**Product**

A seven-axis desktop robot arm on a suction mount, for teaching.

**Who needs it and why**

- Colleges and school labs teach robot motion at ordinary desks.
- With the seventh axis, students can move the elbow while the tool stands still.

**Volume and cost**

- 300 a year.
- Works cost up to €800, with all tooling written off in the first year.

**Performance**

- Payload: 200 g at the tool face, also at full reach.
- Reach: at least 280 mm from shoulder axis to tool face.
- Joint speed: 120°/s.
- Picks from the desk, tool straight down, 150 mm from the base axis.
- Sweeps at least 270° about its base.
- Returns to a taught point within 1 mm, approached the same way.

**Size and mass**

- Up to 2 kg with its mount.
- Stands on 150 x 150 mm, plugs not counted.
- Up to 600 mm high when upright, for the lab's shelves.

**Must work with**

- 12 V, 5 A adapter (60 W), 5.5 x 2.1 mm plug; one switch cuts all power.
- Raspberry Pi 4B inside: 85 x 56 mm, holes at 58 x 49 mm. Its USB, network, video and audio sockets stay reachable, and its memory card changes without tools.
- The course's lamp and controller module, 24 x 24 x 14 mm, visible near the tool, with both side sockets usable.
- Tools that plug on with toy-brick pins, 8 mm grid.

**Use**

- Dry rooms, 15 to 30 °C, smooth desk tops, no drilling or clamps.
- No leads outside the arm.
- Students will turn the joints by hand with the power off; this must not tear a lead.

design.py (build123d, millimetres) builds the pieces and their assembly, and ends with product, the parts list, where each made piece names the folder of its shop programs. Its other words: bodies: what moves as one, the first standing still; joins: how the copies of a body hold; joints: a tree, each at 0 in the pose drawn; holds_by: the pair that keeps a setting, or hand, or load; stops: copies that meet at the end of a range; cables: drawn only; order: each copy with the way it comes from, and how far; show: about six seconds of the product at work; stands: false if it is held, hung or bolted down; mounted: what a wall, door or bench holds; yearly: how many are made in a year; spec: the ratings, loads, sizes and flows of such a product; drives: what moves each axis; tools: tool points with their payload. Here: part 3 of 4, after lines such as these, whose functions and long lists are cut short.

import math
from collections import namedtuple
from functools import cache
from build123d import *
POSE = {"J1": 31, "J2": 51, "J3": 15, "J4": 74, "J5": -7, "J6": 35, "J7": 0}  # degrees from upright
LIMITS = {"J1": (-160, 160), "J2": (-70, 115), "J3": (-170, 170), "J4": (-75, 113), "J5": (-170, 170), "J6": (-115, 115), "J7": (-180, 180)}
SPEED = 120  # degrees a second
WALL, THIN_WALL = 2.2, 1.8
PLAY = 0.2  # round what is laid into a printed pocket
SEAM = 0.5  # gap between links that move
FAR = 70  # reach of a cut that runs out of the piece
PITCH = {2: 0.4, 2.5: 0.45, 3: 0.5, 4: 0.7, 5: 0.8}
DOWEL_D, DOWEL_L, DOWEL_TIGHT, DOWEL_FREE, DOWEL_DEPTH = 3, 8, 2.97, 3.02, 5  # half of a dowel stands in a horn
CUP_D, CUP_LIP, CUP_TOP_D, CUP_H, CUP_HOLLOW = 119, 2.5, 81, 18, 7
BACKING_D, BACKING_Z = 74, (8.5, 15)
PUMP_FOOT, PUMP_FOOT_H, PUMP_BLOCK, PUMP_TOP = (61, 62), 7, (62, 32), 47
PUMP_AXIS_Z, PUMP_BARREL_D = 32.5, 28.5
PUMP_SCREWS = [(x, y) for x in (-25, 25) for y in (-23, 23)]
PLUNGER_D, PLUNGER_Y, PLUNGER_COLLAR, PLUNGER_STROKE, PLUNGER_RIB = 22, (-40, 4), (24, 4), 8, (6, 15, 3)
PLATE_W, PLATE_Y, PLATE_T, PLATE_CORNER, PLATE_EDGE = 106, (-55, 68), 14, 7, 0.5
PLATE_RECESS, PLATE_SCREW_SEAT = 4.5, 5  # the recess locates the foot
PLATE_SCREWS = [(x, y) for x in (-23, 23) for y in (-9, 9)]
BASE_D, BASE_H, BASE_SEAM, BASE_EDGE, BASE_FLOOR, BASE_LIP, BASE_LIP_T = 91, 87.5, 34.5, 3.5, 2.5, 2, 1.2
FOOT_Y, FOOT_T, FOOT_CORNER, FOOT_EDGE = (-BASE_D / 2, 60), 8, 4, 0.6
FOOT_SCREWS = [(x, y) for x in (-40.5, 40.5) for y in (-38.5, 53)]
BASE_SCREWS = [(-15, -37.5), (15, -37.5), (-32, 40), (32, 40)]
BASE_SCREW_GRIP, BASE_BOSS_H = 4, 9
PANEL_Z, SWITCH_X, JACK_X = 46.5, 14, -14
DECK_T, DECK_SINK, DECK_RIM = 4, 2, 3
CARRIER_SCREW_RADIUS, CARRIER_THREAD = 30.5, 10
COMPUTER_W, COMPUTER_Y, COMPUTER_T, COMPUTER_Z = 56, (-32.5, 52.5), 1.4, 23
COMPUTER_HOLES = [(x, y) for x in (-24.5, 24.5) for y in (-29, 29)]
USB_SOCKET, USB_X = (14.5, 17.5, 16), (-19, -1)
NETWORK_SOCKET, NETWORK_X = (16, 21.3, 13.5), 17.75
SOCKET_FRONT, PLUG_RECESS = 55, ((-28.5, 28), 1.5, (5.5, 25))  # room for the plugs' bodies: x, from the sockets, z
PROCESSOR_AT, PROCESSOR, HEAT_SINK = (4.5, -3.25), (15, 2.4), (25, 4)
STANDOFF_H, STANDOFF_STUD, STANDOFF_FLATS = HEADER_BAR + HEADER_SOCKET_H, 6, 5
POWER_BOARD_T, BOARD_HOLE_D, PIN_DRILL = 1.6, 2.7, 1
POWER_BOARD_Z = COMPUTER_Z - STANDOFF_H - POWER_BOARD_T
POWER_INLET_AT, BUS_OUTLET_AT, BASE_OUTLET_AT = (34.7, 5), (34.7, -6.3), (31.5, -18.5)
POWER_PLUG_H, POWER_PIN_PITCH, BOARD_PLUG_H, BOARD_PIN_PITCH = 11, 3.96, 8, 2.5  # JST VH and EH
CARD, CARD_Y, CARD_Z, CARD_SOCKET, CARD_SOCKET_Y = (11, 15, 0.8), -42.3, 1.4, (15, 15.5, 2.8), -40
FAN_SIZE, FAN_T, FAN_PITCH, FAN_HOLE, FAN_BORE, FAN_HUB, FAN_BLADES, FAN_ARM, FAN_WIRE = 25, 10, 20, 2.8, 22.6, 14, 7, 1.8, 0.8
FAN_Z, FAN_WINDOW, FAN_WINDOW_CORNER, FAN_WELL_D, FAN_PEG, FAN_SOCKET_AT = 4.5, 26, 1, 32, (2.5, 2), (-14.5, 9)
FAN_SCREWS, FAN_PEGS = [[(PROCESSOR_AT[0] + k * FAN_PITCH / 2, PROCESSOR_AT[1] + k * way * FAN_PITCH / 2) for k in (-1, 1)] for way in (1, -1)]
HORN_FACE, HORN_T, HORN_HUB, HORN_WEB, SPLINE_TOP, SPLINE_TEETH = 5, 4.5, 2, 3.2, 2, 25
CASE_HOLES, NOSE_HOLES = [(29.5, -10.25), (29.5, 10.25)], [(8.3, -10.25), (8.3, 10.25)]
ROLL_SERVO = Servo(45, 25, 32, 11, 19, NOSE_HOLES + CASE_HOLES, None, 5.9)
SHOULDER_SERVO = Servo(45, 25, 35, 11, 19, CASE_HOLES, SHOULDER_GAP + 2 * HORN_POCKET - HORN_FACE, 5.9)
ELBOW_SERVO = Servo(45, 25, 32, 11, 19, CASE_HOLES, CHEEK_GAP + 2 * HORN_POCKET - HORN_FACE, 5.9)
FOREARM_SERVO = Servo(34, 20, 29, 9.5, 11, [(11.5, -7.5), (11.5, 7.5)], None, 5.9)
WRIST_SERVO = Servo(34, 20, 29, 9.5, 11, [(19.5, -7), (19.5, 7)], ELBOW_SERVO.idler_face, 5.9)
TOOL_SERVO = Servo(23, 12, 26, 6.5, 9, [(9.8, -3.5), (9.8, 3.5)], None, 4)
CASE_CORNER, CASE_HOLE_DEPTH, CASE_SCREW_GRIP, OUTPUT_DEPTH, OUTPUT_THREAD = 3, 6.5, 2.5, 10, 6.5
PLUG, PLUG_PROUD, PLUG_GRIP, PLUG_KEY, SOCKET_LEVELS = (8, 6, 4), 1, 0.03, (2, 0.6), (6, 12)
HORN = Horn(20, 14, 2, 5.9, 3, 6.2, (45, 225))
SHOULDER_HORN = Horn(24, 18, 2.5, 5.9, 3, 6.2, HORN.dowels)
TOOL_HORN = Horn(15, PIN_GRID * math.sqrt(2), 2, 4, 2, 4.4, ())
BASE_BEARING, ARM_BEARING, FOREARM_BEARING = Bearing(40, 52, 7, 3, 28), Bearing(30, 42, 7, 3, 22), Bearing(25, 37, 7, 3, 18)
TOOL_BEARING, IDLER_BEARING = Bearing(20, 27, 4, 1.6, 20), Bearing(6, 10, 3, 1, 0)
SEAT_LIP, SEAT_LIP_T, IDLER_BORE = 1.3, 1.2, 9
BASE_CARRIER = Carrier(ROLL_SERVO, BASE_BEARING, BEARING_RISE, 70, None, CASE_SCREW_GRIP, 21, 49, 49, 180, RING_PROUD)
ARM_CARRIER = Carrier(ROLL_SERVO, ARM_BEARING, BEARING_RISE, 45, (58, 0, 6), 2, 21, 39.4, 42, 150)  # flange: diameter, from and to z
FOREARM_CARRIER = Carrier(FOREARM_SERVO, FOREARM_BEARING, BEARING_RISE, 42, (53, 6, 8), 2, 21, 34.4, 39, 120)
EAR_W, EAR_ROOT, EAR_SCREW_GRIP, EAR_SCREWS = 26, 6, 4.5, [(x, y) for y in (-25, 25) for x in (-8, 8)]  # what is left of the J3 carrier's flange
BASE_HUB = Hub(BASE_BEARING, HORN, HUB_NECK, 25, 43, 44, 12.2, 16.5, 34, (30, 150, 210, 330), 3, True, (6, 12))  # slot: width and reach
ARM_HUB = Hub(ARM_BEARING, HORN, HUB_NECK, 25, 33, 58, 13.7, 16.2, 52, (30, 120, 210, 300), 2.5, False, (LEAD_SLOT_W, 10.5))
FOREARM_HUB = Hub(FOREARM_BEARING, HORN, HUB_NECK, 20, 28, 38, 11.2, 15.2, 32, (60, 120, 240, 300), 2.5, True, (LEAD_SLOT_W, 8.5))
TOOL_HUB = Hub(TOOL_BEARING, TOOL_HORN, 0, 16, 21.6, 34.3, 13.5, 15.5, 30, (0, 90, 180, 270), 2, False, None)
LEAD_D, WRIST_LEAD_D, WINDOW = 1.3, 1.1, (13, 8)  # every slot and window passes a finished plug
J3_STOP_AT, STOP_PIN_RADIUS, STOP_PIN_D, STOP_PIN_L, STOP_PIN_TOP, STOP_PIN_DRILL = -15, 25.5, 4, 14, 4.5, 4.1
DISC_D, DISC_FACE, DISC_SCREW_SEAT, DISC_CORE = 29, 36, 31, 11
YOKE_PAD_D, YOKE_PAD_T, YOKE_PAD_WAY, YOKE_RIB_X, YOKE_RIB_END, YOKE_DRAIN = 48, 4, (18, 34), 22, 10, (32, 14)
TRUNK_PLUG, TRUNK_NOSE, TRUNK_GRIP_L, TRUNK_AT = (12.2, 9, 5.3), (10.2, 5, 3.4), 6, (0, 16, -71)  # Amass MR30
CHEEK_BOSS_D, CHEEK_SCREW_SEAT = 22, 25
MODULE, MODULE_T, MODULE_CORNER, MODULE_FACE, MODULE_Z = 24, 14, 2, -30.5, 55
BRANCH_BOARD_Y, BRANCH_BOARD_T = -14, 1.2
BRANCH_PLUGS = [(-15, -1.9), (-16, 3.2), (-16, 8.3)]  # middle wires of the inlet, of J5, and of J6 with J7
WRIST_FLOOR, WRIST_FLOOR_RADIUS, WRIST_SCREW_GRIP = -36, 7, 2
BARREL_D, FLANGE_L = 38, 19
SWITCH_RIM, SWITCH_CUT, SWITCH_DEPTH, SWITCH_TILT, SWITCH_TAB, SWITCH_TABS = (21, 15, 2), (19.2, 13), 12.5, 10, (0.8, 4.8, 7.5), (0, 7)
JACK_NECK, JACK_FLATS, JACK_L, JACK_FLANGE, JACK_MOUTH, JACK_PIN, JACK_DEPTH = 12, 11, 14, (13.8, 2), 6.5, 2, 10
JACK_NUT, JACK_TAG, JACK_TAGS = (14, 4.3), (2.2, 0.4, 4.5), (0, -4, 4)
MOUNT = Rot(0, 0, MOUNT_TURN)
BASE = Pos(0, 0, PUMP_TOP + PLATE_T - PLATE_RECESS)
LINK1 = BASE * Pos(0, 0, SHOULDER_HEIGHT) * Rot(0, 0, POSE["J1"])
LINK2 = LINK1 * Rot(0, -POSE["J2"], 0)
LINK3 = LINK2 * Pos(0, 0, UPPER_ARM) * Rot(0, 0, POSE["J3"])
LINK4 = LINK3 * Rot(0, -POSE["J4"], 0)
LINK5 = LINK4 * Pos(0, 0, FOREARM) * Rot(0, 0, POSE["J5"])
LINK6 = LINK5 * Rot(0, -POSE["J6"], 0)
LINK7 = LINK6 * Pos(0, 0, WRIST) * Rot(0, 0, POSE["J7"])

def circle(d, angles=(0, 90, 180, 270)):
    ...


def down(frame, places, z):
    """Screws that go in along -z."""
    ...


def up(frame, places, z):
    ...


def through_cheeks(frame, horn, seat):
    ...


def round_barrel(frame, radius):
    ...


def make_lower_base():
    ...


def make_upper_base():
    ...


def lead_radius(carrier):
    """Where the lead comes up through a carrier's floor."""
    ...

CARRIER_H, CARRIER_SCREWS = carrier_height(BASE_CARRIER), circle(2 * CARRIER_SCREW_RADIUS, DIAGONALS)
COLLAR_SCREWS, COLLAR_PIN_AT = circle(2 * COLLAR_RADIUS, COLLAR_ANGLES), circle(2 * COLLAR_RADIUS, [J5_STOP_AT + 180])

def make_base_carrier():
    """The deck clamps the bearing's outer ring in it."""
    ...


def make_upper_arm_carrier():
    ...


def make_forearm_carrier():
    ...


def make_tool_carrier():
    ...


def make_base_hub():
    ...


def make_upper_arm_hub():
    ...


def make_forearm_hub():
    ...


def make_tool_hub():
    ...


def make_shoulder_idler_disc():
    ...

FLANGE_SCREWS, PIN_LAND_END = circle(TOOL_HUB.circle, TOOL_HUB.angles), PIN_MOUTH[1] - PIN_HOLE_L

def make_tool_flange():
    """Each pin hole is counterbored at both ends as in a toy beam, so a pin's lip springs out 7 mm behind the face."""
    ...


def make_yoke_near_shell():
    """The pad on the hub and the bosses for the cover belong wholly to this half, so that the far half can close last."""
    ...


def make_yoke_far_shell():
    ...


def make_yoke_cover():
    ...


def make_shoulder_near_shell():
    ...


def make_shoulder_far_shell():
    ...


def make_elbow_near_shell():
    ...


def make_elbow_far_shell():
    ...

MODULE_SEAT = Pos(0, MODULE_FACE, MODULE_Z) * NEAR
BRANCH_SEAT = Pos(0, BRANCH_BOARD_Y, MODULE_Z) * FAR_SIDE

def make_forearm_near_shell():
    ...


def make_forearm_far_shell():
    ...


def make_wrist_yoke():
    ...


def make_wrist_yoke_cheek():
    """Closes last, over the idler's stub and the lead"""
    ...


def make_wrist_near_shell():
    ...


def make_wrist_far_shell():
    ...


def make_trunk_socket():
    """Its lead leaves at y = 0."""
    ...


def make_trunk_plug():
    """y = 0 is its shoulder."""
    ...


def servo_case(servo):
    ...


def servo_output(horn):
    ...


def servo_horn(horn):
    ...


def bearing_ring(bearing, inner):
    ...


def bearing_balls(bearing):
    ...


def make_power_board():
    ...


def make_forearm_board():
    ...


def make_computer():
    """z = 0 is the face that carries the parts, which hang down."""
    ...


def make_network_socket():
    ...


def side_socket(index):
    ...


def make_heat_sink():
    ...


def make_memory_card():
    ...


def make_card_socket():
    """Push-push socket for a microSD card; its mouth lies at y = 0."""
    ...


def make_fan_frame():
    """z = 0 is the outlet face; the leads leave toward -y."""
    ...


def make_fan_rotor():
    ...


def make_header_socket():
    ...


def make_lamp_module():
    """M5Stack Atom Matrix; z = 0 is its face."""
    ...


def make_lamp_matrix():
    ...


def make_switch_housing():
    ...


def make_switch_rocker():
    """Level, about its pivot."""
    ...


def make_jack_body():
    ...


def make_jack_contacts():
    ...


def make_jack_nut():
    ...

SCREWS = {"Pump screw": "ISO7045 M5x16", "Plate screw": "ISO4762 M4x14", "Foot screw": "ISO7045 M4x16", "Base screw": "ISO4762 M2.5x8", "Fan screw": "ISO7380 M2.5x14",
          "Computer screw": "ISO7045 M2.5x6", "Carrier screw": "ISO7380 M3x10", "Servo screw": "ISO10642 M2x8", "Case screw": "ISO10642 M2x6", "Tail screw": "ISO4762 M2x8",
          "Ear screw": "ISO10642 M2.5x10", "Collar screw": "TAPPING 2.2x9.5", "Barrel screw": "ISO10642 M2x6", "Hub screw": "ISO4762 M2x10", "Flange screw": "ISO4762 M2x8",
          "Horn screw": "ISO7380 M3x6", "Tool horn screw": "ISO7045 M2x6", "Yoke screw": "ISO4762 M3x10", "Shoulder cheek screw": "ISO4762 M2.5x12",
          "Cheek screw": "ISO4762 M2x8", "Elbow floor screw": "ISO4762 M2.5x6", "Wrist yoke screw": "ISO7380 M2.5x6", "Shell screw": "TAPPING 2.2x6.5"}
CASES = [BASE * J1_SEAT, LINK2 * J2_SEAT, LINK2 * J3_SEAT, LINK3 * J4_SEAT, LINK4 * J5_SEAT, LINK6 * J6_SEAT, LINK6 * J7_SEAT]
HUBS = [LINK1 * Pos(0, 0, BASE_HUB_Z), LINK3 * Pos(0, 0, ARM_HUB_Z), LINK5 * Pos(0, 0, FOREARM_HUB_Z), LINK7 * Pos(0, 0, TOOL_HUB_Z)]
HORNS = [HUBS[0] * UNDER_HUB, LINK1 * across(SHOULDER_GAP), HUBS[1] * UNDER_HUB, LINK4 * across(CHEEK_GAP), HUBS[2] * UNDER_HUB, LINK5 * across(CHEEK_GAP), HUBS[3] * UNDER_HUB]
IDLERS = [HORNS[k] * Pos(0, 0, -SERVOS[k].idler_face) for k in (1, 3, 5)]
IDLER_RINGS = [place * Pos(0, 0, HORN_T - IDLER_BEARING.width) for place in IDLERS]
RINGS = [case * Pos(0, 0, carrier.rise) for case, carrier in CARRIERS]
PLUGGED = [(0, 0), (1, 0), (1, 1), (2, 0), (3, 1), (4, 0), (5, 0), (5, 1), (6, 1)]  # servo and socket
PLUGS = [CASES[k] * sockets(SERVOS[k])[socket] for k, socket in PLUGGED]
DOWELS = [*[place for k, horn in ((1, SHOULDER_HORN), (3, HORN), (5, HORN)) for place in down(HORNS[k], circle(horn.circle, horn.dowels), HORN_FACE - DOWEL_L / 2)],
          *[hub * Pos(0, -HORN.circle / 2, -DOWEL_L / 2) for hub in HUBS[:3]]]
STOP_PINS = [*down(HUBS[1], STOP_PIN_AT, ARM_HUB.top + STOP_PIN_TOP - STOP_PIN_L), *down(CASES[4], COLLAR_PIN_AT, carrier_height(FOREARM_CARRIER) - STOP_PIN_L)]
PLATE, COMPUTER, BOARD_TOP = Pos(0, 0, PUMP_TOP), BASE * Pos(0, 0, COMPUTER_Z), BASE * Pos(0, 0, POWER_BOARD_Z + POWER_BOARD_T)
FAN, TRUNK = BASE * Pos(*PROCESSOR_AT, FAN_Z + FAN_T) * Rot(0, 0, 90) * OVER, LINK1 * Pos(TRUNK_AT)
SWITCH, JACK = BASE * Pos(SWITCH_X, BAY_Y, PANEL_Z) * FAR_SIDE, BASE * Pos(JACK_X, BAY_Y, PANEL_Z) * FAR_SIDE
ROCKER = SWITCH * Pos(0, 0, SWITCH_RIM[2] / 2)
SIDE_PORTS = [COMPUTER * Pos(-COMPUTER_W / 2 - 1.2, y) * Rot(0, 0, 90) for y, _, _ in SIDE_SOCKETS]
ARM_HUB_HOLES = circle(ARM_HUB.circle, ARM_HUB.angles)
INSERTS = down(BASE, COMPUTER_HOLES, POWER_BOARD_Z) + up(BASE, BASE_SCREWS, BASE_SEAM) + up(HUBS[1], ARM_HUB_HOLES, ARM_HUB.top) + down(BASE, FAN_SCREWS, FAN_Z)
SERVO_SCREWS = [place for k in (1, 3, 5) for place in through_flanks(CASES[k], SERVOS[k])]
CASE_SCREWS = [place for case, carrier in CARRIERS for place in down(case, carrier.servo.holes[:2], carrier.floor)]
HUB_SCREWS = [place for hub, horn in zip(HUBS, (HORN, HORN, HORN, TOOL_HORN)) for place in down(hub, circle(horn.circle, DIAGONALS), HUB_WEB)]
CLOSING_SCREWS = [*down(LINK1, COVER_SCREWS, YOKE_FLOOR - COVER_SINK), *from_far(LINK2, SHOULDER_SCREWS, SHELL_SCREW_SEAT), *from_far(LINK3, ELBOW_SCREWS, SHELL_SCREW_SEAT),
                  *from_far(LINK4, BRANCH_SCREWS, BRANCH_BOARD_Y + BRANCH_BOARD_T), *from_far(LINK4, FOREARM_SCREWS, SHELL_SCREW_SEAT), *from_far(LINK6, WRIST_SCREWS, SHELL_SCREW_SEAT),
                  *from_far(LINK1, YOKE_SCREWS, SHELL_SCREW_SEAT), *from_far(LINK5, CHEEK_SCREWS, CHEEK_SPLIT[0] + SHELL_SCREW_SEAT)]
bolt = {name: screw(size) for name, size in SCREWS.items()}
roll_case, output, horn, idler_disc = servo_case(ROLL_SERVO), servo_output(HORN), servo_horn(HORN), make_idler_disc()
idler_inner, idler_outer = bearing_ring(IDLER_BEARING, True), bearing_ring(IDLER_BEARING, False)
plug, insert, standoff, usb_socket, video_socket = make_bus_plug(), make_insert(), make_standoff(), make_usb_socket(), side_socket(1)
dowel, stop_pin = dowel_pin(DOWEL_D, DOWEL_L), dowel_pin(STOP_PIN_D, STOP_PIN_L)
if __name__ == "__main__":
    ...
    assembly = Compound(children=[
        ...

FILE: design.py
        BASE * make_lower_base(),  # Lower base-1
        BASE * make_upper_base(),  # Upper base-1
        BASE * Pos(0, 0, POWER_BOARD_Z) * make_power_board(),  # Power board-1
        BOARD_TOP * make_header_socket(),  # Header socket-1
        BOARD_TOP * Pos(0, CARD_SOCKET_Y) * make_card_socket(),  # Card socket-1
        BOARD_TOP * Pos(0, CARD_Y, CARD_Z) * make_memory_card(),  # Memory card-1
        FAN * make_fan_frame(),  # Fan frame-1
        FAN * make_fan_rotor(),  # Fan rotor-1
        COMPUTER * make_computer(),  # Computer-1
        *[COMPUTER * Pos(x, SOCKET_FRONT) * usb_socket for x in USB_X],  # USB socket
        COMPUTER * Pos(NETWORK_X, SOCKET_FRONT) * make_network_socket(),  # Network socket-1
        SIDE_PORTS[0] * side_socket(0),  # USB-C socket-1
        *[place * video_socket for place in SIDE_PORTS[1:3]],  # Video socket
        SIDE_PORTS[3] * side_socket(3),  # Audio socket-1
        COMPUTER * Pos(*PROCESSOR_AT, -PROCESSOR[1]) * make_heat_sink(),  # Heat sink-1
        SWITCH * make_switch_housing(),  # Switch housing-1
        ROCKER * Rot(0, SWITCH_TILT, 0) * make_switch_rocker(),  # Switch rocker-1
        JACK * make_jack_body(),  # Jack body-1
        JACK * make_jack_contacts(),  # Jack contacts-1
        JACK * make_jack_nut(),  # Jack nut-1
        CASES[0] * make_base_carrier(),  # Base carrier-1
        HUBS[0] * make_base_hub(),  # Base hub-1
        LINK1 * make_yoke_near_shell(),  # Yoke near shell-1
        LINK1 * make_yoke_far_shell(),  # Yoke far shell-1
        LINK1 * make_yoke_cover(),  # Yoke cover-1
        TRUNK * make_trunk_socket(),  # Trunk socket-1
        TRUNK * Pos(0, TRUNK_PLUG[1]) * make_trunk_plug(),  # Trunk plug-1
        LINK2 * make_shoulder_near_shell(),  # Shoulder near shell-1
        LINK2 * make_shoulder_far_shell(),  # Shoulder far shell-1
        CASES[2] * make_upper_arm_carrier(),  # Upper arm carrier-1
        HUBS[1] * make_upper_arm_hub(),  # Upper arm hub-1
        LINK3 * make_elbow_near_shell(),  # Elbow near shell-1
        LINK3 * make_elbow_far_shell(),  # Elbow far shell-1
        LINK4 * make_forearm_near_shell(),  # Forearm near shell-1
        LINK4 * make_forearm_far_shell(),  # Forearm far shell-1
        LINK4 * BRANCH_SEAT * make_forearm_board(),  # Forearm board-1
        LINK4 * MODULE_SEAT * make_lamp_module(),  # Lamp module-1
        LINK4 * MODULE_SEAT * make_lamp_matrix(),  # Lamp matrix-1
        CASES[4] * make_forearm_carrier(),  # Forearm carrier-1
        HUBS[2] * make_forearm_hub(),  # Forearm hub-1
        LINK5 * make_wrist_yoke(),  # Wrist yoke-1
        LINK5 * make_wrist_yoke_cheek(),  # Wrist yoke cheek-1
        LINK6 * make_wrist_near_shell(),  # Wrist near shell-1
        LINK6 * make_wrist_far_shell(),  # Wrist far shell-1
        CASES[6] * make_tool_carrier(),  # Tool carrier-1
        HUBS[3] * make_tool_hub(),  # Tool hub-1
        LINK7 * make_tool_flange(),  # Tool flange-1
        *[CASES[k] * roll_case for k in (0, 2)],  # Roll servo case
        *[HORNS[k] * output for k in (0, 2)],  # Roll servo output
        CASES[1] * servo_case(SHOULDER_SERVO),  # Shoulder servo case-1
        HORNS[1] * output,  # Shoulder servo output-1
        CASES[3] * servo_case(ELBOW_SERVO),  # Elbow servo case-1
        HORNS[3] * output,  # Elbow servo output-1
        CASES[4] * servo_case(FOREARM_SERVO),  # Forearm servo case-1
        HORNS[4] * output,  # Forearm servo output-1
        CASES[5] * servo_case(WRIST_SERVO),  # Wrist servo case-1
        HORNS[5] * output,  # Wrist servo output-1
        CASES[6] * servo_case(TOOL_SERVO),  # Tool servo case-1
        HORNS[6] * servo_output(TOOL_HORN),  # Tool servo output-1
        *[HORNS[k] * horn for k in (0, 2, 3, 4, 5)],  # Horn
        HORNS[1] * servo_horn(SHOULDER_HORN),  # Shoulder horn-1
        HORNS[6] * servo_horn(TOOL_HORN),  # Tool horn-1
        IDLERS[0] * make_shoulder_idler_disc(),  # Shoulder idler disc-1
        *[place * idler_disc for place in IDLERS[1:]],  # Idler disc
        *[place * idler_inner for place in IDLER_RINGS],  # Idler bearing inner ring
        *[place * idler_outer for place in IDLER_RINGS],  # Idler bearing outer ring

        RINGS[0] * bearing_ring(BASE_BEARING, True),  # Base bearing inner ring-1
        RINGS[0] * bearing_ring(BASE_BEARING, False),  # Base bearing outer ring-1
        RINGS[0] * bearing_balls(BASE_BEARING),  # Base bearing balls-1
        RINGS[1] * bearing_ring(ARM_BEARING, True),  # Upper arm bearing inner ring-1
        RINGS[1] * bearing_ring(ARM_BEARING, False),  # Upper arm bearing outer ring-1
        RINGS[1] * bearing_balls(ARM_BEARING),  # Upper arm bearing balls-1
        RINGS[2] * bearing_ring(FOREARM_BEARING, True),  # Forearm bearing inner ring-1
        RINGS[2] * bearing_ring(FOREARM_BEARING, False),  # Forearm bearing outer ring-1
        RINGS[2] * bearing_balls(FOREARM_BEARING),  # Forearm bearing balls-1
        RINGS[3] * bearing_ring(TOOL_BEARING, True),  # Tool bearing inner ring-1
        RINGS[3] * bearing_ring(TOOL_BEARING, False),  # Tool bearing outer ring-1
        RINGS[3] * bearing_balls(TOOL_BEARING),  # Tool bearing balls-1
        *[place * plug for place in PLUGS],  # Bus plug
        *[place * insert for place in INSERTS],  # Insert
        *[place * dowel for place in DOWELS],  # Dowel
        *[place * stop_pin for place in STOP_PINS],  # Stop pin
        *[place * standoff for place in down(BOARD_TOP, COMPUTER_HOLES, 0)],  # Standoff
        *[place * bolt["Pump screw"] for place in down(MOUNT, PUMP_SCREWS, CUP_H + PUMP_FOOT_H)],  # Pump screw
        *[place * bolt["Plate screw"] for place in down(PLATE * MOUNT, PLATE_SCREWS, PLATE_SCREW_SEAT)],  # Plate screw
        *[place * bolt["Foot screw"] for place in down(BASE, FOOT_SCREWS, FOOT_T)],  # Foot screw
        *[place * bolt["Base screw"] for place in up(BASE, BASE_SCREWS, BASE_SEAM - BASE_SCREW_GRIP)],  # Base screw
        *[place * bolt["Computer screw"] for place in down(COMPUTER, COMPUTER_HOLES, COMPUTER_T)],  # Computer screw
        *[place * bolt["Carrier screw"] for place in down(BASE, CARRIER_SCREWS, BASE_H - DECK_SINK)],  # Carrier screw
        *[place * bolt["Servo screw"] for place in SERVO_SCREWS],  # Servo screw
        *[place * bolt["Case screw"] for place in CASE_SCREWS],  # Case screw
        *[place * bolt["Tail screw"] for place in down(CASES[0], CASE_HOLES, CASE_SCREW_GRIP)],  # Tail screw
        *[place * bolt["Ear screw"] for place in up(CASES[2], EAR_SCREWS, -EAR_SCREW_GRIP)],  # Ear screw
        *[place * bolt["Collar screw"] for place in down(CASES[4], COLLAR_SCREWS, FOREARM_CARRIER.flange[2])],  # Collar screw
        *[place * bolt["Barrel screw"] for place in round_barrel(CASES[6], BARREL_D / 2 - PLAY)],  # Barrel screw
        *[place * bolt["Flange screw"] for place in up(HUBS[3], FLANGE_SCREWS, TOOL_HUB.flange_z)],  # Flange screw
        *[place * bolt["Fan screw"] for place in down(BASE, FAN_SCREWS, FAN_Z + FAN_T)],  # Fan screw
        *[place * bolt["Hub screw"] for place in HUB_SCREWS],  # Hub screw
        *[place * Pos(0, 0, HORN_WEB) * bolt["Horn screw"] for place in HORNS[:6]],  # Horn screw
        HORNS[6] * Pos(0, 0, HORN_WEB) * bolt["Tool horn screw"],  # Tool horn screw-1
        *[place * bolt["Yoke screw"] for place in down(HUBS[0], circle(BASE_HUB.circle, BASE_HUB.angles), BASE_HUB.top + YOKE_PAD_T)],  # Yoke screw
        *[place * bolt["Shoulder cheek screw"] for place in through_cheeks(LINK1, SHOULDER_HORN, DISC_SCREW_SEAT)],  # Shoulder cheek screw
        *[place * bolt["Cheek screw"] for link in (LINK4, LINK5) for place in through_cheeks(link, HORN, CHEEK_SCREW_SEAT)],  # Cheek screw
        *[place * bolt["Elbow floor screw"] for place in up(HUBS[1], ARM_HUB_HOLES, ARM_HUB.flange_z)],  # Elbow floor screw
        *[place * bolt["Wrist yoke screw"] for place in down(HUBS[2], circle(FOREARM_HUB.circle, FOREARM_HUB.angles), FOREARM_HUB.top + WRIST_SCREW_GRIP)],  # Wrist yoke screw
        *[place * bolt["Shell screw"] for place in CLOSING_SCREWS],  # Shell screw
    ])


# ---- The product

def some(name, first, last=None):
    return [f"{name}-{k}" for k in range(first, (last or first) + 1)]


def ones(*names):
    return [f"{name}-1" for name in names]


def point(frame, x=0, y=0, z=0):
    return [round(v, 3) for v in (frame * Pos(x, y, z)).position]


def way(frame, x=0, y=0, z=0):
    return [round(v, 6) for v in ((frame * Pos(x, y, z)).position - frame.position).normalized()]


def tapped(d, places, z0, z1, male=False):
    return [{"male": male, "d": d, "pitch": PITCH[d], "from": [x, y, z0], "to": [x, y, z1]} for x, y in places]


def made(name, material, finish, **more):
    return {name: {"folder": name.lower().replace(" ", "_"), "material": material, "finish": finish, **more}}


def bought(name, sold_as, material, finish, grams, **more):
    return {name: {"bought": sold_as, "material": material, "finish": finish, "grams": grams, **more}}


def servo_pieces(name, servo, horn, sold_as, grams, output=3):
    threads = tapped(2, servo.holes, 0, -CASE_HOLE_DEPTH) + (tapped(2, servo.holes, -servo.height, CASE_HOLE_DEPTH - servo.height) if servo.idler_face else [])
    return {**bought(f"{name} servo case", sold_as, "PA6-GF30", "black plastic", grams - output, threads=threads),
            **bought(f"{name} servo output", sold_as, "steel", "steel", output, threads=tapped(horn.screw, [(0, 0)], SPLINE_TOP, SPLINE_TOP - OUTPUT_THREAD))}


def horn_piece(name, horn, grams):
    return bought(name, f"servo horn disc {horn.d} mm, 25-tooth spline {horn.spline} mm, 4 x M{horn.thread}" + (f", 2 dowel holes {DOWEL_D} mm" if horn.dowels else ""), "aluminium", "anodised aluminium", grams,
                  threads=tapped(horn.thread, circle(horn.circle), HORN_FACE, HORN_FACE - HORN_T))


def bearing_pieces(name, sold_as, outer, inner, balls):
    return {**bought(f"{name} bearing outer ring", sold_as, "bearing steel", "ground steel", outer), **bought(f"{name} bearing inner ring", sold_as, "bearing steel", "ground steel", inner),
            **(bought(f"{name} bearing balls", sold_as, "steel balls in a brass cage", "brass", balls) if balls else {})}


def rings(name):
    return ones(f"{name} bearing inner ring", f"{name} bearing balls", f"{name} bearing outer ring")


def put(copies, frame=BASE, x=0, y=0, z=1, travel=FAR):
    return {"put": copies, "from": way(frame, x, y, z), "travel": travel}


def sideways(copies, frame, side, travel=FAR):
    return put(copies, frame, 0, side, 0, travel)


def drive_steps(k, horn):
    """A servo with its horn and centre screw."""
    name, copy = DRIVES[k][:2]
    return [{"put": [f"{name} servo case-{copy}", f"{name} servo output-{copy}"]}, put([horn], CASES[k], travel=10),
            put(some("Horn screw", k + 1) if k < 6 else ones("Tool horn screw"), CASES[k], travel=10)]


def plug_step(k):
    return sideways([f"Bus plug-{n}" for n, (servo, _) in enumerate(PLUGGED, 1) if servo == k], CASES[k], 1, 6)


def roll_steps(k, name, horn, hub):
    """A roll joint as a unit: servo, carrier, bearing, hub."""
    frame, n = CASES[k], k // 2
    dowel = [put(some("Dowel", 7 + n), frame, travel=10)] if n < 3 else []
    return [*drive_steps(k, horn), *dowel, put(ones(f"{name} carrier"), frame), put(some("Case screw", k + 1, k + 2), frame), put(rings(name), frame, travel=20),
            put([hub], frame), put(some("Hub screw", 4 * n + 1, 4 * n + 4), frame)]


def far_cheek(n, shell, disc, screws):
    """The idler is screwed to its loose cheek, where its threads can be seen."""
    frame = LINKS[2 * n - 2]
    idler_steps = [{"put": [disc]}, sideways([f"Idler bearing inner ring-{n}", f"Idler bearing outer ring-{n}"], frame, -1, 10)]
    return {"group": f"far cheek {n}", "steps": [{"put": ones(shell)}, {"group": f"idler {n}", "steps": idler_steps}, sideways([f"@idler {n}"], frame, -1, 10), sideways(screws, frame, 1)]}


def lead(d, finish, *stops):
    return {"d": d, "finish": finish, "through": [[body, point(frame, *at), way(frame, *heading)] for body, frame, at, heading in stops]}


def stops(body, frame, *rows):
    """Rows: x, y, z and the heading there."""
    return [(body, frame, row[:3], row[3:]) for row in rows]


def unplug(body, index):
    return stops(body, PLUGS[index], (0, PLUG_PROUD, 0, 0, 1, 0))


def plug_in(body, index):
    return stops(body, PLUGS[index], (0, PLUG_PROUD, 0, 0, -1, 0))


def round_about(body, frame, radius, z, angles):
    """Stops on a circle about z."""
    sense = math.copysign(1, angles[-1] - angles[0])
    return stops(body, frame, *[(x, y, z, -sense * y, sense * x, 0) for x, y in circle(2 * radius, angles)])


def spiral(bodies, k, carrier, turns):
    """Up through a carrier's floor, round in a flat spiral (counter-clockwise for positive turns) and up through the hub's slot."""
    (fixed, moving), sense, slot = bodies, math.copysign(1, turns), CASES[k] * Rot(0, 0, carrier.lead_at)
    outer, inner, z = lead_radius(carrier) + 1, HORN.d / 2 + 1, (carrier.floor + carrier.rise - SEAT_LIP_T) / 2
    first = carrier.lead_at + 30 * sense
    last = 90 + POSE[f"J{k + 1}"] + (0 if k else 90) - 50 * sense
    last += 360 * round(turns - (last - first) / 360)
    count = round(abs(last - first) / 45)
    path = stops(fixed, slot, (outer - 1.5, -1.5 * sense, -1, 0, 0.3 * sense, 1))
    for n in range(count + 1):
        (x, y), = circle(2 * (outer + (inner - outer) * n / count), [first + (last - first) * n / count])
        path += stops(fixed if 2 * n < count else moving, CASES[k], (x, y, z, -sense * y, sense * x, 0))
    return path + stops(moving, HUBS[k // 2], (2.8 * sense, 10.4, 1.2, -sense, 0, 0.5), (-0.6 * sense, 9.3, 6.5, 0, -0.15, 1))


# Rails and what they feed. Each servo holds its own driver, encoder and current and heat sensing. None has a brake, so the arm sinks when
# the rocker switch, the only stop, cuts the supply. The servos of J1 to J4 then short their motor windings, which slows it.
# 12 V, 5 A: outside adapter > jack > switch > power board, where a P-FET blocks a reversed supply. It is shared out so:
# - 0.8 A to the 5 V, 3 A converter: computer by its header (1.3 A at full load), fan by its socket (0.12 A), 3.3 V regulator and bus
#   controller (0.25 A). USB devices beyond keyboard and mouse take a powered hub.
# - 4.2 A to the servo bus, behind a limiter that holds it there. So a stall or a short cannot pull the computer down. With
#   the full payload at full reach the bus draws about 2.5 A. Any one drive reaches its peak; before several do, the controller, which
#   reads the bus current, slows the move. The limiter cuts the bus after 47 ms at its limit.
# The bus is ground, supply and data. No servo passes on another's current, but for J6 that of J7:
# - J1, 2.7 A at its peak: its own 22 AWG lead and 3 A plugs from the power board.
# - Trunk, 4.2 A at most: JST VH (10 A) > 22 AWG (5 A) > MR30 in the shoulder yoke (15 A) > forearm board. Spurs are spliced to it for J2
#   (4.2 A, shared by two 3 A plugs) and for J3 and J4 (2.7 A and one plug each).
# - Forearm board, 3 A in by JST EH (3 A) and a 3 A fuse. Its 7.4 V, 4 A converter feeds J5 (1.5 A) by one outlet, and J6 and J7
#   (1.5 + 0.8 A) by another, in 24 AWG. Its 5 V, 1 A converter feeds the lamp module (0.5 A) and the tool socket (0.5 A).
#   The trunk's plug there has four ways, one of them empty, so that it fits neither of the three-way 7.4 V outlets.
# A bus lead is three thin-walled, fine-stranded wires side by side; a lacing tie holds it in each hub's slot and each cheek's window. It is
# drawn as one wire, without those ties, the splices' sleeves and its plug at a board
# At a roll joint it stands on edge in a spiral, 3.9 high in a room of 5.3, which winds and unwinds like a clock spring and never bends
# tighter than 10 mm. At a pitch joint it passes the idler and draws on a bight inside the link. The leads to the power board are long
# enough to be unplugged with the upper base lifted
BODY_NAMES = ["base", "shoulder yoke", "shoulder", "elbow", "forearm", "wrist yoke", "wrist", "flange"]
SUPPLY_WIRE_D, FLAT_LEAD_T = 1.8, 0.3
POWER_PLUG_Z, BASE_PLUG_Z = [POWER_BOARD_Z + POWER_BOARD_T + height for height in (POWER_PLUG_H, BOARD_PLUG_H)]
BRANCH_ENDS = [(x, BRANCH_BOARD_Y + BRANCH_BOARD_T + BOARD_PLUG_H, MODULE_Z + z) for x, z in BRANCH_PLUGS]
JACK_TIP, SWITCH_TIP = -JACK_L - JACK_TAG[2], -SWITCH_DEPTH - SWITCH_TAB[2]
J2_SPLICE_AT = (12, 29, -25)
J2_SPLICE = stops("shoulder", CASES[1], (*J2_SPLICE_AT, 1, -0.2, 0))
J3_SPLICE = stops("shoulder", LINK2, (26, 14, 9, -0.3, 0.3, 1))
J4_SPLICE = stops("elbow", CASES[3], (29, 20, -21, -1, 0.35, 0.2))
CABLES = [
    lead(SUPPLY_WIRE_D, "red plastic", *stops("base", JACK, (0, JACK_TAGS[0], JACK_TIP, 0, 0, -1)), *stops("base", BASE, (0, 27, PANEL_Z - 2, 1, 0, 0)),
         *stops("base", SWITCH, (SWITCH_TABS[0], 0, SWITCH_TIP, 0, 0, 1))),
    lead(SUPPLY_WIRE_D, "red plastic", *stops("base", SWITCH, (SWITCH_TABS[1], 0, SWITCH_TIP, 0, 0, -1)),
         *stops("base", BASE, (25, 21, 54, 0.4, -1, 0.6), (32, 3, 62, 0.1, -1, 0), (31, -7, 51, 0, 0, -1), (33, -1, 37, 0.2, 0.5, -1),
                (POWER_INLET_AT[0], POWER_INLET_AT[1] - POWER_PIN_PITCH / 2, POWER_PLUG_Z, 0, 0, -1))),
    lead(SUPPLY_WIRE_D, "black plastic", *stops("base", JACK, (0, JACK_TAGS[1], JACK_TIP, 0, 0, -1)),
         *stops("base", BASE, (-22, 18, 51, -0.3, -1, -0.1), (-24, 7, 41, 0, 0, -1), (-12, 16, 32, 1, 0.4, 0), (23, 14, 35, 1, -0.3, 0),
                (POWER_INLET_AT[0], POWER_INLET_AT[1] + POWER_PIN_PITCH / 2, POWER_PLUG_Z, 0, 0, -1))),
    *[lead(FAN_WIRE, f"{colour} plastic", *stops("base", FAN, (side * SEAM, -FAN_SIZE / 2, SEAM, 0, -1, 0)),
           *stops("base", BOARD_TOP * Pos(FAN_SOCKET_AT), (-side * SEAM, -3, 1.5, 0, 1, 0))) for side, colour in ((1, "red"), (-1, "black"))],
    lead(FLAT_LEAD_T, "white plastic", *stops("base", BOARD_TOP * Pos(0, CARD_SOCKET_Y), (0, CARD_SOCKET[1], 1, 0, 1, 0), (0, CARD_SOCKET[1] + 3.5, 4.5, 0, 0, 1), (0, CARD_SOCKET[1], 8, 0, -1, 0)),
         *stops("base", COMPUTER * Pos(0, COMPUTER_Y[0]), (0, -3, -3, 0, -1, 0), (0, -5.5, -0.5, 0, 0, 1), (0, -2, 1.5 * COMPUTER_T, 0, 1, 0))),  # card socket to computer
    lead(LEAD_D, "black plastic", *stops("base", BASE, (*BASE_OUTLET_AT, BASE_PLUG_Z, 0, 0, 1), (33, -20, 48, 0, -0.1, 1), (27, -25, 57, -0.9, -0.4, 0), (20.5, -25, 49, 0, 0.3, -1)),
         *plug_in("base", 0)),  # power board to J1
    lead(LEAD_D, "black plastic",  # trunk, from the power board to its socket in the yoke
         *stops("base", BASE, (*BUS_OUTLET_AT, POWER_PLUG_Z, 0, 0, 1), (37, -11, 48, 0, -0.1, 1), (28, -14, 60, -1, 0, 0), (21, 0, 55, -0.1, 1, -0.3), (11, 19, 57, -0.8, 0.5, 0.4)),
         *spiral(BODY_NAMES[0:2], 0, BASE_CARRIER, 2), *stops("shoulder yoke", LINK1, (0, 9, -78, 0, 0, 1)), *stops("shoulder yoke", TRUNK, (0, 0, 0, 0, 1, 0))),
    lead(LEAD_D, "black plastic", *stops("shoulder yoke", TRUNK, (0, TRUNK_PLUG[1] + TRUNK_GRIP_L, 0, 0, 1, 0)),  # trunk, from its plug to J2
         *stops("shoulder yoke", LINK1, (3, 37, -66, 0.7, 0, 1), (16, 32, -52, 0.3, -0.3, 1), (9, 29, -40, -1, -0.1, 0.3), (-7, 28.5, -35, -0.6, 0, 1), (-5, 28, -23.5, 0.4, -0.2, 1), (0, 23.4, -17, 0.7, -1, 0.2)),
         *round_about("shoulder", CASES[1], 16.5, -37.4, (0, 45, 80)), *stops("shoulder", CASES[1], (-4, 18, -32, -0.3, 0.4, 1), (3, 28, -26, 1, 0.6, 0.1)), *J2_SPLICE, *plug_in("shoulder", 1)),
    lead(LEAD_D, "black plastic", *J2_SPLICE, *plug_in("shoulder", 2)),
    lead(LEAD_D, "black plastic", *stops("shoulder", CASES[1], (*J2_SPLICE_AT, -0.5, 0.2, 1)), *stops("shoulder", LINK2, (31, 1, -11, 0.3, 0.1, 1)), *J3_SPLICE),  # trunk, J2 to J3
    lead(LEAD_D, "black plastic", *J3_SPLICE, *stops("shoulder", LINK2, (23, 17.8, 24, -0.4, 0, 1), (6, 16, 36, -1, -0.1, 0.15), (-9, 14.5, 39.5, -1, -0.3, 0.4)),  # trunk, J3 to J4
         *spiral(BODY_NAMES[2:4], 2, ARM_CARRIER, 3), *stops("elbow", HUBS[1], (0, 9, 15, 0.2, 0, 1)), *stops("elbow", CASES[3], (39, 8, -24, -0.3, 1, 0.2)), *J4_SPLICE),
    lead(LEAD_D, "black plastic", *J4_SPLICE,  # trunk, on to the forearm board
         *stops("elbow", CASES[3], (17, 23, -15, -1, 0.1, 0.5), (6, 23, -13, -1, 0, 0), (-0.5, 20, -23, -0.1, -0.4, -1), (-2, 14.5, -32.5, -0.7, -0.5, -0.5)),
         *round_about("elbow", CASES[3], 13, -34, (135, 170, 205)),
         *stops("forearm", LINK4, (-0.5, 20.5, 14.3, -0.6, 0.6, 0.5), (-2, 23.6, 21, 0, 0, 1), (-1, 23.4, 39, 0, -0.1, 1), (-8, 18, 49, -0.7, -0.7, 0.4), (-16, 5, 53, 0, -1, 0), (*BRANCH_ENDS[0], 0, -1, 0))),
    lead(LEAD_D, "black plastic", *J3_SPLICE, *stops("shoulder", LINK2, (22, 17.8, 16, -0.5, 0, 1)), *plug_in("shoulder", 3)),
    lead(LEAD_D, "black plastic", *J4_SPLICE, *plug_in("elbow", 4)),
    lead(WRIST_LEAD_D, "black plastic", *stops("forearm", LINK4, (*BRANCH_ENDS[1], 0, 1, 0), (-15, 8, 58, 0.3, 1, 0), (-2, 19, 55, 1, 0.2, -0.6), (8, 18, 47.5, 0.7, -0.6, -0.5)),
         *plug_in("forearm", 5)),  # forearm board to J5
    lead(WRIST_LEAD_D, "black plastic", *stops("forearm", LINK4, (*BRANCH_ENDS[2], 0, 1, 0), (-14.5, 7, 63, 0.3, 1, 0.1)), *spiral(BODY_NAMES[4:6], 4, FOREARM_CARRIER, -3),  # forearm board to J6
         *stops("wrist yoke", HUBS[2], (0, 8.3, 12.5, 0, 0, 1)),
         *stops("wrist yoke", LINK5, (0, 12.5, -37, 0, 1, 0), (0, 19.5, -37, 0, 1, 0), (0, 24, -32.5, 0, 0, 1), (-1.5, 24, -21.5, 0, 0, 1), (0, 20.3, -14.2, 0.5, -0.7, 0.45)),
         *round_about("wrist", CASES[5], 13, -33, (5, 50, 85)),
         *stops("wrist", CASES[5], (-4, 15.5, -28.5, -0.2, 0.5, 1), (1.5, 19, -23.5, 1, 0.2, 0.1)), *plug_in("wrist", 6)),
    lead(WRIST_LEAD_D, "black plastic", *unplug("wrist", 7),  # J6 to J7
         *stops("wrist", LINK6, (16, 1, -5.5, 0, 0.1, 1), (12.5, 6, 5, -0.3, 0.6, 1), (11.2, 10.2, 11, -0.3, 0.45, 1), (9.2, 11.9, 18.3, -0.1, 0, 1)), *plug_in("wrist", 8)),
]

WHITE, GREY, BLACK = "#f2f2f4 paint", "#8f9694 paint", "#232325 plastic"
SUCTION = "pump-action vacuum suction cup 119 mm with plunger, 4 x M4 on top"
COMPUTER_NAME = "Raspberry Pi 4B single-board computer, 4 GB, 5 V 3 A"
FAN_NAME = "axial fan 25 x 25 x 10, 5 V, 4 m3/h"
MODULE_NAME = "M5Stack Atom Matrix ESP32 module with 5 x 5 RGB LEDs, 5 V 0.5 A"
SWITCH_NAME, JACK_NAME = "KCD1 snap-in rocker switch, red, 21 x 15, one pole, 6 A", "DC-022 panel jack 5.5 x 2.1 with M12 nut, 5 A"
LINKS = [LINK1, LINK2, LINK3, LINK4, LINK5, LINK6, LINK7]
DRIVES = [("Roll", 1, 1.0, 2.9), ("Shoulder", 1, 1.6, 4.9), ("Roll", 2, 1.0, 2.9), ("Elbow", 1, 1.0, 2.9), ("Forearm", 1, 0.3, 1.0), ("Wrist", 1, 0.3, 1.0), ("Tool", 1, 0.15, 0.45)]
COMPUTER_PARTS = [*ones("Computer", "Network socket", "USB-C socket", "Audio socket"), *some("USB socket", 1, 2), *some("Video socket", 1, 2)]

product = {
    "name": "Desktop seven-axis robot arm on a suction mount",
    "yearly": 300,
    "pieces": {
        **made("Adapter plate", "acetal (POM)", "#2c2c2f plastic", threads=tapped(4, FOOT_SCREWS, PLATE_T - PLATE_RECESS, 0)),
        **made("Lower base", "PA12", GREY), **made("Upper base", "PA12", GREY),
        **made("Base carrier", "acetal (POM)", BLACK, threads=tapped(3, CARRIER_SCREWS, CARRIER_H, CARRIER_H - CARRIER_THREAD)),
        **made("Yoke cover", "PA12", WHITE), **made("Wrist yoke", "PA12", WHITE), **made("Wrist yoke cheek", "PA12", WHITE),
        **{key: value for link in ("Yoke", "Shoulder", "Elbow", "Forearm", "Wrist") for side in ("near", "far") for key, value in made(f"{link} {side} shell", "PA12", WHITE).items()},
        **{key: value for name in ("Base hub", "Upper arm hub", "Forearm hub", "Tool hub", "Upper arm carrier", "Forearm carrier", "Tool carrier", "Idler disc", "Shoulder idler disc")
           for key, value in made(name, "aluminium 6061-T6", "anodised aluminium").items()},
        **made("Tool flange", "acetal (POM)", "#9aa3a3 plastic"),
        **made("Power board", "FR4", "black"), **made("Forearm board", "FR4", "green"),
        **bought("Suction cup", SUCTION, "rubber NBR", "black rubber", 95),
        **bought("Cup backing disc", SUCTION, "aluminium", "aluminium", 72, threads=tapped(5, PUMP_SCREWS, BACKING_Z[1], BACKING_Z[0])),
        **bought("Pump body", SUCTION, "ABS", "#19191a plastic", 55, threads=tapped(4, PLATE_SCREWS, PUMP_TOP, PUMP_TOP - 10)),
        **bought("Pump plunger", SUCTION, "ABS", "#34457a plastic", 10),
        **bought("Computer", COMPUTER_NAME, "FR4", "green plastic", 28), **bought("USB socket", COMPUTER_NAME, "steel", "nickel", 5),
        **bought("Network socket", COMPUTER_NAME, "steel", "nickel", 5), **bought("USB-C socket", COMPUTER_NAME, "steel", "nickel", 1),
        **bought("Video socket", COMPUTER_NAME, "steel", "nickel", 0.6), **bought("Audio socket", COMPUTER_NAME, "PA6", "black plastic", 0.8),
        **bought("Heat sink", "heat sink 25 x 25 x 4 with thermal tape", "aluminium", "aluminium", 3.9),
        **bought("Fan frame", FAN_NAME, "pbt, glass-filled", "black plastic", 4.6), **bought("Fan rotor", FAN_NAME, "pbt, glass-filled, on a steel ring magnet", "dark grey plastic", 3.2),
        **bought("Card socket", "microSD extension lead, flat, 50 mm, with a self-adhesive push-push socket", "PBT", "black plastic", 1.2),
        **bought("Memory card", "microSD card, 32 GB", "epoxy", "#8a7420 plastic", 0.25),
        **bought("Header socket", "surface-mount socket strip, 40 ways at 2.54 mm, 8.5 mm high", "PBT", "black plastic", 3),
        **bought("Lamp module", MODULE_NAME, "PC", "#3c4543 plastic", 6), **bought("Lamp matrix", MODULE_NAME, "PC", "#30f070 plastic", 1.3),
        **bought("Switch housing", SWITCH_NAME, "pa66", "black plastic", 2.8), **bought("Switch rocker", SWITCH_NAME, "pa66", "red plastic", 0.9),
        **bought("Jack body", JACK_NAME, "pa6, glass-filled", "black plastic", 2, threads=[{"male": True, "d": JACK_NECK, "pitch": 1, "from": [0, 0, -JACK_L], "to": [0, 0, 0]}]),
        **bought("Jack contacts", JACK_NAME, "brass, nickel-plated", "nickel", 0.55),
        **bought("Jack nut", JACK_NAME, "brass, nickel-plated", "nickel", 2, threads=[{"male": False, "d": JACK_NECK, "pitch": 1, "from": [0, 0, -WALL - JACK_NUT[1]], "to": [0, 0, -WALL]}]),
        **servo_pieces("Roll", ROLL_SERVO, HORN, "serial bus servo 45 x 25 x 32, 12 V, 345:1, motor windings shorted when unpowered, 12-bit magnetic encoder, 1.0 N m rated, 2.9 N m stall", 55),
        **servo_pieces("Shoulder", SHOULDER_SERVO, HORN, "serial bus servo 45 x 25 x 35, dual shaft, 12 V, 345:1, motor windings shorted when unpowered, 12-bit magnetic encoder, 1.6 N m rated, 4.9 N m stall", 74),
        **servo_pieces("Elbow", ELBOW_SERVO, HORN, "serial bus servo 45 x 25 x 32, dual shaft, 12 V, 345:1, motor windings shorted when unpowered, 12-bit magnetic encoder, 1.0 N m rated, 2.9 N m stall", 55),
        **servo_pieces("Forearm", FOREARM_SERVO, HORN, "serial bus servo 34 x 20 x 29, 7.4 V, 288:1, 12-bit magnetic encoder, 0.3 N m rated, 1.0 N m stall", 26),
        **servo_pieces("Wrist", WRIST_SERVO, HORN, "serial bus servo 34 x 20 x 29, dual shaft, 7.4 V, 288:1, 12-bit magnetic encoder, 0.3 N m rated, 1.0 N m stall", 26),
        **servo_pieces("Tool", TOOL_SERVO, TOOL_HORN, "serial bus servo 23 x 12 x 26, 7.4 V, 12-bit magnetic encoder, 0.15 N m rated, 0.45 N m stall", 18, 1.6),
        **horn_piece("Horn", HORN, 3.4), **horn_piece("Shoulder horn", SHOULDER_HORN, 5), **horn_piece("Tool horn", TOOL_HORN, 1.9),
        **bearing_pieces("Base", "thin section bearing 40 x 52 x 7, radial, 3.4 kN", 15.1, 13.3, 3.5),
        **bearing_pieces("Upper arm", "thin section bearing 30 x 42 x 7, radial, 2.9 kN", 12, 10.1, 2.8),
        **bearing_pieces("Forearm", "thin section bearing 25 x 37 x 7, radial, 2.6 kN", 10.4, 8.6, 2.3),
        **bearing_pieces("Tool", "thin section bearing 20 x 27 x 4, radial, 0.7 kN", 2.9, 2.4, 0.5),
        **bearing_pieces("Idler", "miniature ball bearing MR106ZZ, 6 x 10 x 3", 0.42, 0.3, 0),
        **bought("Bus plug", "keyed 3-pin crimp plug, 2.5 mm pitch, 3 A", "pa66", "white plastic", 0.3),
        **bought("Trunk socket", "Amass MR30 keyed 3-pole socket, 15 A", "pa66", "yellow plastic", 1), **bought("Trunk plug", "Amass MR30 keyed 3-pole plug, 15 A", "pa66", "yellow plastic", 1),
        **bought("Standoff", "male-female hexagon standoff M2.5 x 11 + 6, 5 across flats, brass", "brass", "brass", 1.9,
                 threads=tapped(2.5, [(0, 0)], 0, -STANDOFF_STUD, True) + tapped(2.5, [(0, 0)], STANDOFF_H, STANDOFF_H - STANDOFF_STUD)),
        "Insert": {"bought": "INSERT M2.5x4"}, "Stop pin": {"bought": f"ISO2338 {STOP_PIN_D}x{STOP_PIN_L}"}, "Dowel": {"bought": f"ISO2338 {DOWEL_D}x{DOWEL_L}"},
        **{name: {"bought": size, "finish": "stainless steel" if name == "Foot screw" else "blackened steel"} for name, size in SCREWS.items()},
    },
    "bodies": {
        "base": ones("Suction cup", "Lower base"),
        "shoulder yoke": [*ones("Yoke near shell", "Yoke far shell", "Yoke cover", "Base hub", "Base bearing inner ring", "Roll servo output", "Horn", "Shoulder servo output", "Shoulder horn", "Shoulder idler disc",
                                "Idler bearing outer ring", "Trunk socket", "Trunk plug"), *some("Horn screw", 1, 2), *some("Hub screw", 1, 4), *some("Yoke screw", 1, 4), *some("Shell screw", 1, 2),
                          *some("Shell screw", 12, 15), *some("Shoulder cheek screw", 1, 8), *some("Dowel", 1, 2), "Dowel-7"],
        "shoulder": [*ones("Shoulder near shell", "Shoulder far shell", "Shoulder servo case", "Idler bearing inner ring", "Upper arm carrier", "Upper arm bearing outer ring", "Upper arm bearing balls"),
                     "Roll servo case-2", *some("Bus plug", 2, 4), *some("Servo screw", 1, 4), *some("Case screw", 3, 4), *some("Ear screw", 1, 4), *some("Shell screw", 3, 4)],
        "elbow": [*ones("Elbow near shell", "Elbow far shell", "Elbow servo case", "Upper arm hub", "Stop pin", "Upper arm bearing inner ring"), "Roll servo output-2", "Horn-2", "Horn screw-3", "Dowel-8",
                  "Idler bearing inner ring-2", "Shell screw-5", "Bus plug-5", *some("Servo screw", 5, 8), *some("Hub screw", 5, 8), *some("Insert", 9, 12), *some("Elbow floor screw", 1, 4)],
        "forearm": [*ones("Forearm near shell", "Forearm far shell", "Forearm board", "Lamp module", "Lamp matrix", "Forearm servo case", "Elbow servo output", "Idler disc", "Forearm carrier",
                          "Forearm bearing outer ring", "Forearm bearing balls"), "Horn-3", "Horn screw-4", "Idler bearing outer ring-2", "Bus plug-6", "Stop pin-2", *some("Dowel", 3, 4),
                    *some("Case screw", 5, 6), *some("Collar screw", 1, 4), *some("Cheek screw", 1, 8), *some("Shell screw", 6, 9)],
        "wrist yoke": [*ones("Wrist yoke", "Wrist yoke cheek", "Forearm hub", "Forearm bearing inner ring", "Forearm servo output", "Wrist servo output"), "Idler disc-2", "Idler bearing outer ring-3",
                       *some("Horn", 4, 5), *some("Horn screw", 5, 6), *some("Hub screw", 9, 12), *some("Wrist yoke screw", 1, 4), *some("Cheek screw", 9, 16), *some("Shell screw", 16, 17),
                       *some("Dowel", 5, 6), "Dowel-9"],
        "wrist": [*ones("Wrist near shell", "Wrist far shell", "Wrist servo case", "Tool servo case", "Tool carrier", "Tool bearing outer ring", "Tool bearing balls"), "Idler bearing inner ring-3",
                  *some("Bus plug", 7, 9), *some("Servo screw", 9, 12), *some("Case screw", 7, 8), *some("Barrel screw", 1, 2), *some("Shell screw", 10, 11)],
        "flange": [*ones("Tool flange", "Tool hub", "Tool bearing inner ring", "Tool servo output", "Tool horn", "Tool horn screw"), *some("Hub screw", 13, 16), *some("Flange screw", 1, 4)],
        "plunger": ones("Pump plunger"),
        "rocker": ones("Switch rocker"),
        "fan": ones("Fan rotor"),
    },

    "joins": [
        *[[copy, "Lower base-1", "press"] for copy in some("Insert", 1, 4) + some("Insert", 13, 14)], *[[copy, "Upper base-1", "press"] for copy in some("Insert", 5, 8)],
        *[[copy, f"Elbow {side} shell-1", "press"] for copy, side in zip(some("Insert", 9, 12), ("far", "far", "near", "near"))],
        # The plugs and the card hold by a friction catch
        *[[f"Bus plug-{n}", "{} servo case-{}".format(*DRIVES[k]), "press"] for n, (k, _) in enumerate(PLUGGED, 1)],
        ["Trunk plug-1", "Trunk socket-1", "press"], ["Memory card-1", "Card socket-1", "press"], ["Trunk socket-1", "Yoke near shell-1", "snap"],
        *[[f"{name} bearing inner ring-1", f"{name} hub-1", "glue"] for name in ("Base", "Upper arm", "Forearm", "Tool")],
        *[[f"{name} bearing outer ring-1", f"{name} carrier-1", "glue"] for name in ("Upper arm", "Forearm", "Tool")],
        ["Stop pin-1", "Upper arm hub-1", "glue"], ["Stop pin-2", "Forearm carrier-1", "glue"],
        *[[copy, f"{cheek}-1", "press"] for n, cheek in enumerate(("Yoke near shell", "Forearm near shell", "Wrist yoke")) for copy in some("Dowel", 2 * n + 1, 2 * n + 2)],
        *[[copy, horn, "glue"] for copy, horn in zip(some("Dowel", 7, 9), ("Horn-1", "Horn-2", "Horn-4"))],
        *[[copy, "Computer-1", "solder"] for copy in COMPUTER_PARTS[1:]],
        *[[f"Idler bearing outer ring-{k}", disc, "glue"] for k, disc in enumerate(("Shoulder idler disc-1", "Idler disc-1", "Idler disc-2"), 1)],
        ["Header socket-1", "Power board-1", "solder"], ["Switch housing-1", "Upper base-1", "snap"],
        ["Lamp module-1", "Forearm board-1", "solder"],  # only its two pin strips are soldered, and the module plugs on to them from outside
        ["Heat sink-1", "Computer-1", "glue"], ["Card socket-1", "Power board-1", "glue"],  # each by its own tape
    ],
    "joints": [
        *[{"name": name, "type": "hinge", "on": BODY_NAMES[k], "moves": BODY_NAMES[k + 1], "at": point(LINKS[k]), "axis": way(LINKS[k], y=-1) if k % 2 else way(LINKS[k], z=1),
           "range": [limit - POSE[name] for limit in LIMITS[name]]} for k, name in enumerate(POSE)],
        {"name": "pump", "type": "slide", "on": "base", "moves": "plunger", "at": point(MOUNT, z=PUMP_AXIS_Z), "axis": way(MOUNT, y=1), "range": [0, PLUNGER_STROKE]},
        {"name": "switch", "type": "hinge", "on": "base", "moves": "rocker", "at": point(ROCKER), "axis": way(ROCKER, y=1), "range": [-2 * SWITCH_TILT, 0], "holds_by": ones("Switch rocker", "Switch housing")},
        {"name": "fan", "type": "hinge", "on": "base", "moves": "fan", "at": point(FAN), "axis": way(FAN, z=1)},
    ],
    "stops": [{"joint": "pump", "at": at, "between": ones("Pump plunger", "Pump body")} for at in (0, PLUNGER_STROKE)],
    "drives": [{"joint": joint, "by": [f"{name} servo case-{copy}", f"{name} servo output-{copy}"], "rated": rated, "peak": peak, "speed": SPEED, "brake": False}
               for joint, (name, copy, rated, peak) in zip(POSE, DRIVES)],
    "tools": [{"on": "Tool flange-1", "at": point(LINK7), "payload_kg": 0.2}],
    "cables": CABLES,
    # The leads come finished. Each roll unit is built round its lead: the end passes the carrier's centre hole, the spiral is laid, and the
    # end passes bearing and hub. A plug goes in while its link lies open. Every far half then closes straight from the far side, with the
    # lead's end threaded through its window first, so nothing slides over a lead. Base and arm meet at the trunk's plug in the yoke.
    "order": [
        {"put": ones("Suction cup", "Cup backing disc", "Pump body", "Pump plunger")}, put(some("Pump screw", 1, 4)),
        put(ones("Adapter plate")), put(some("Plate screw", 1, 4)),
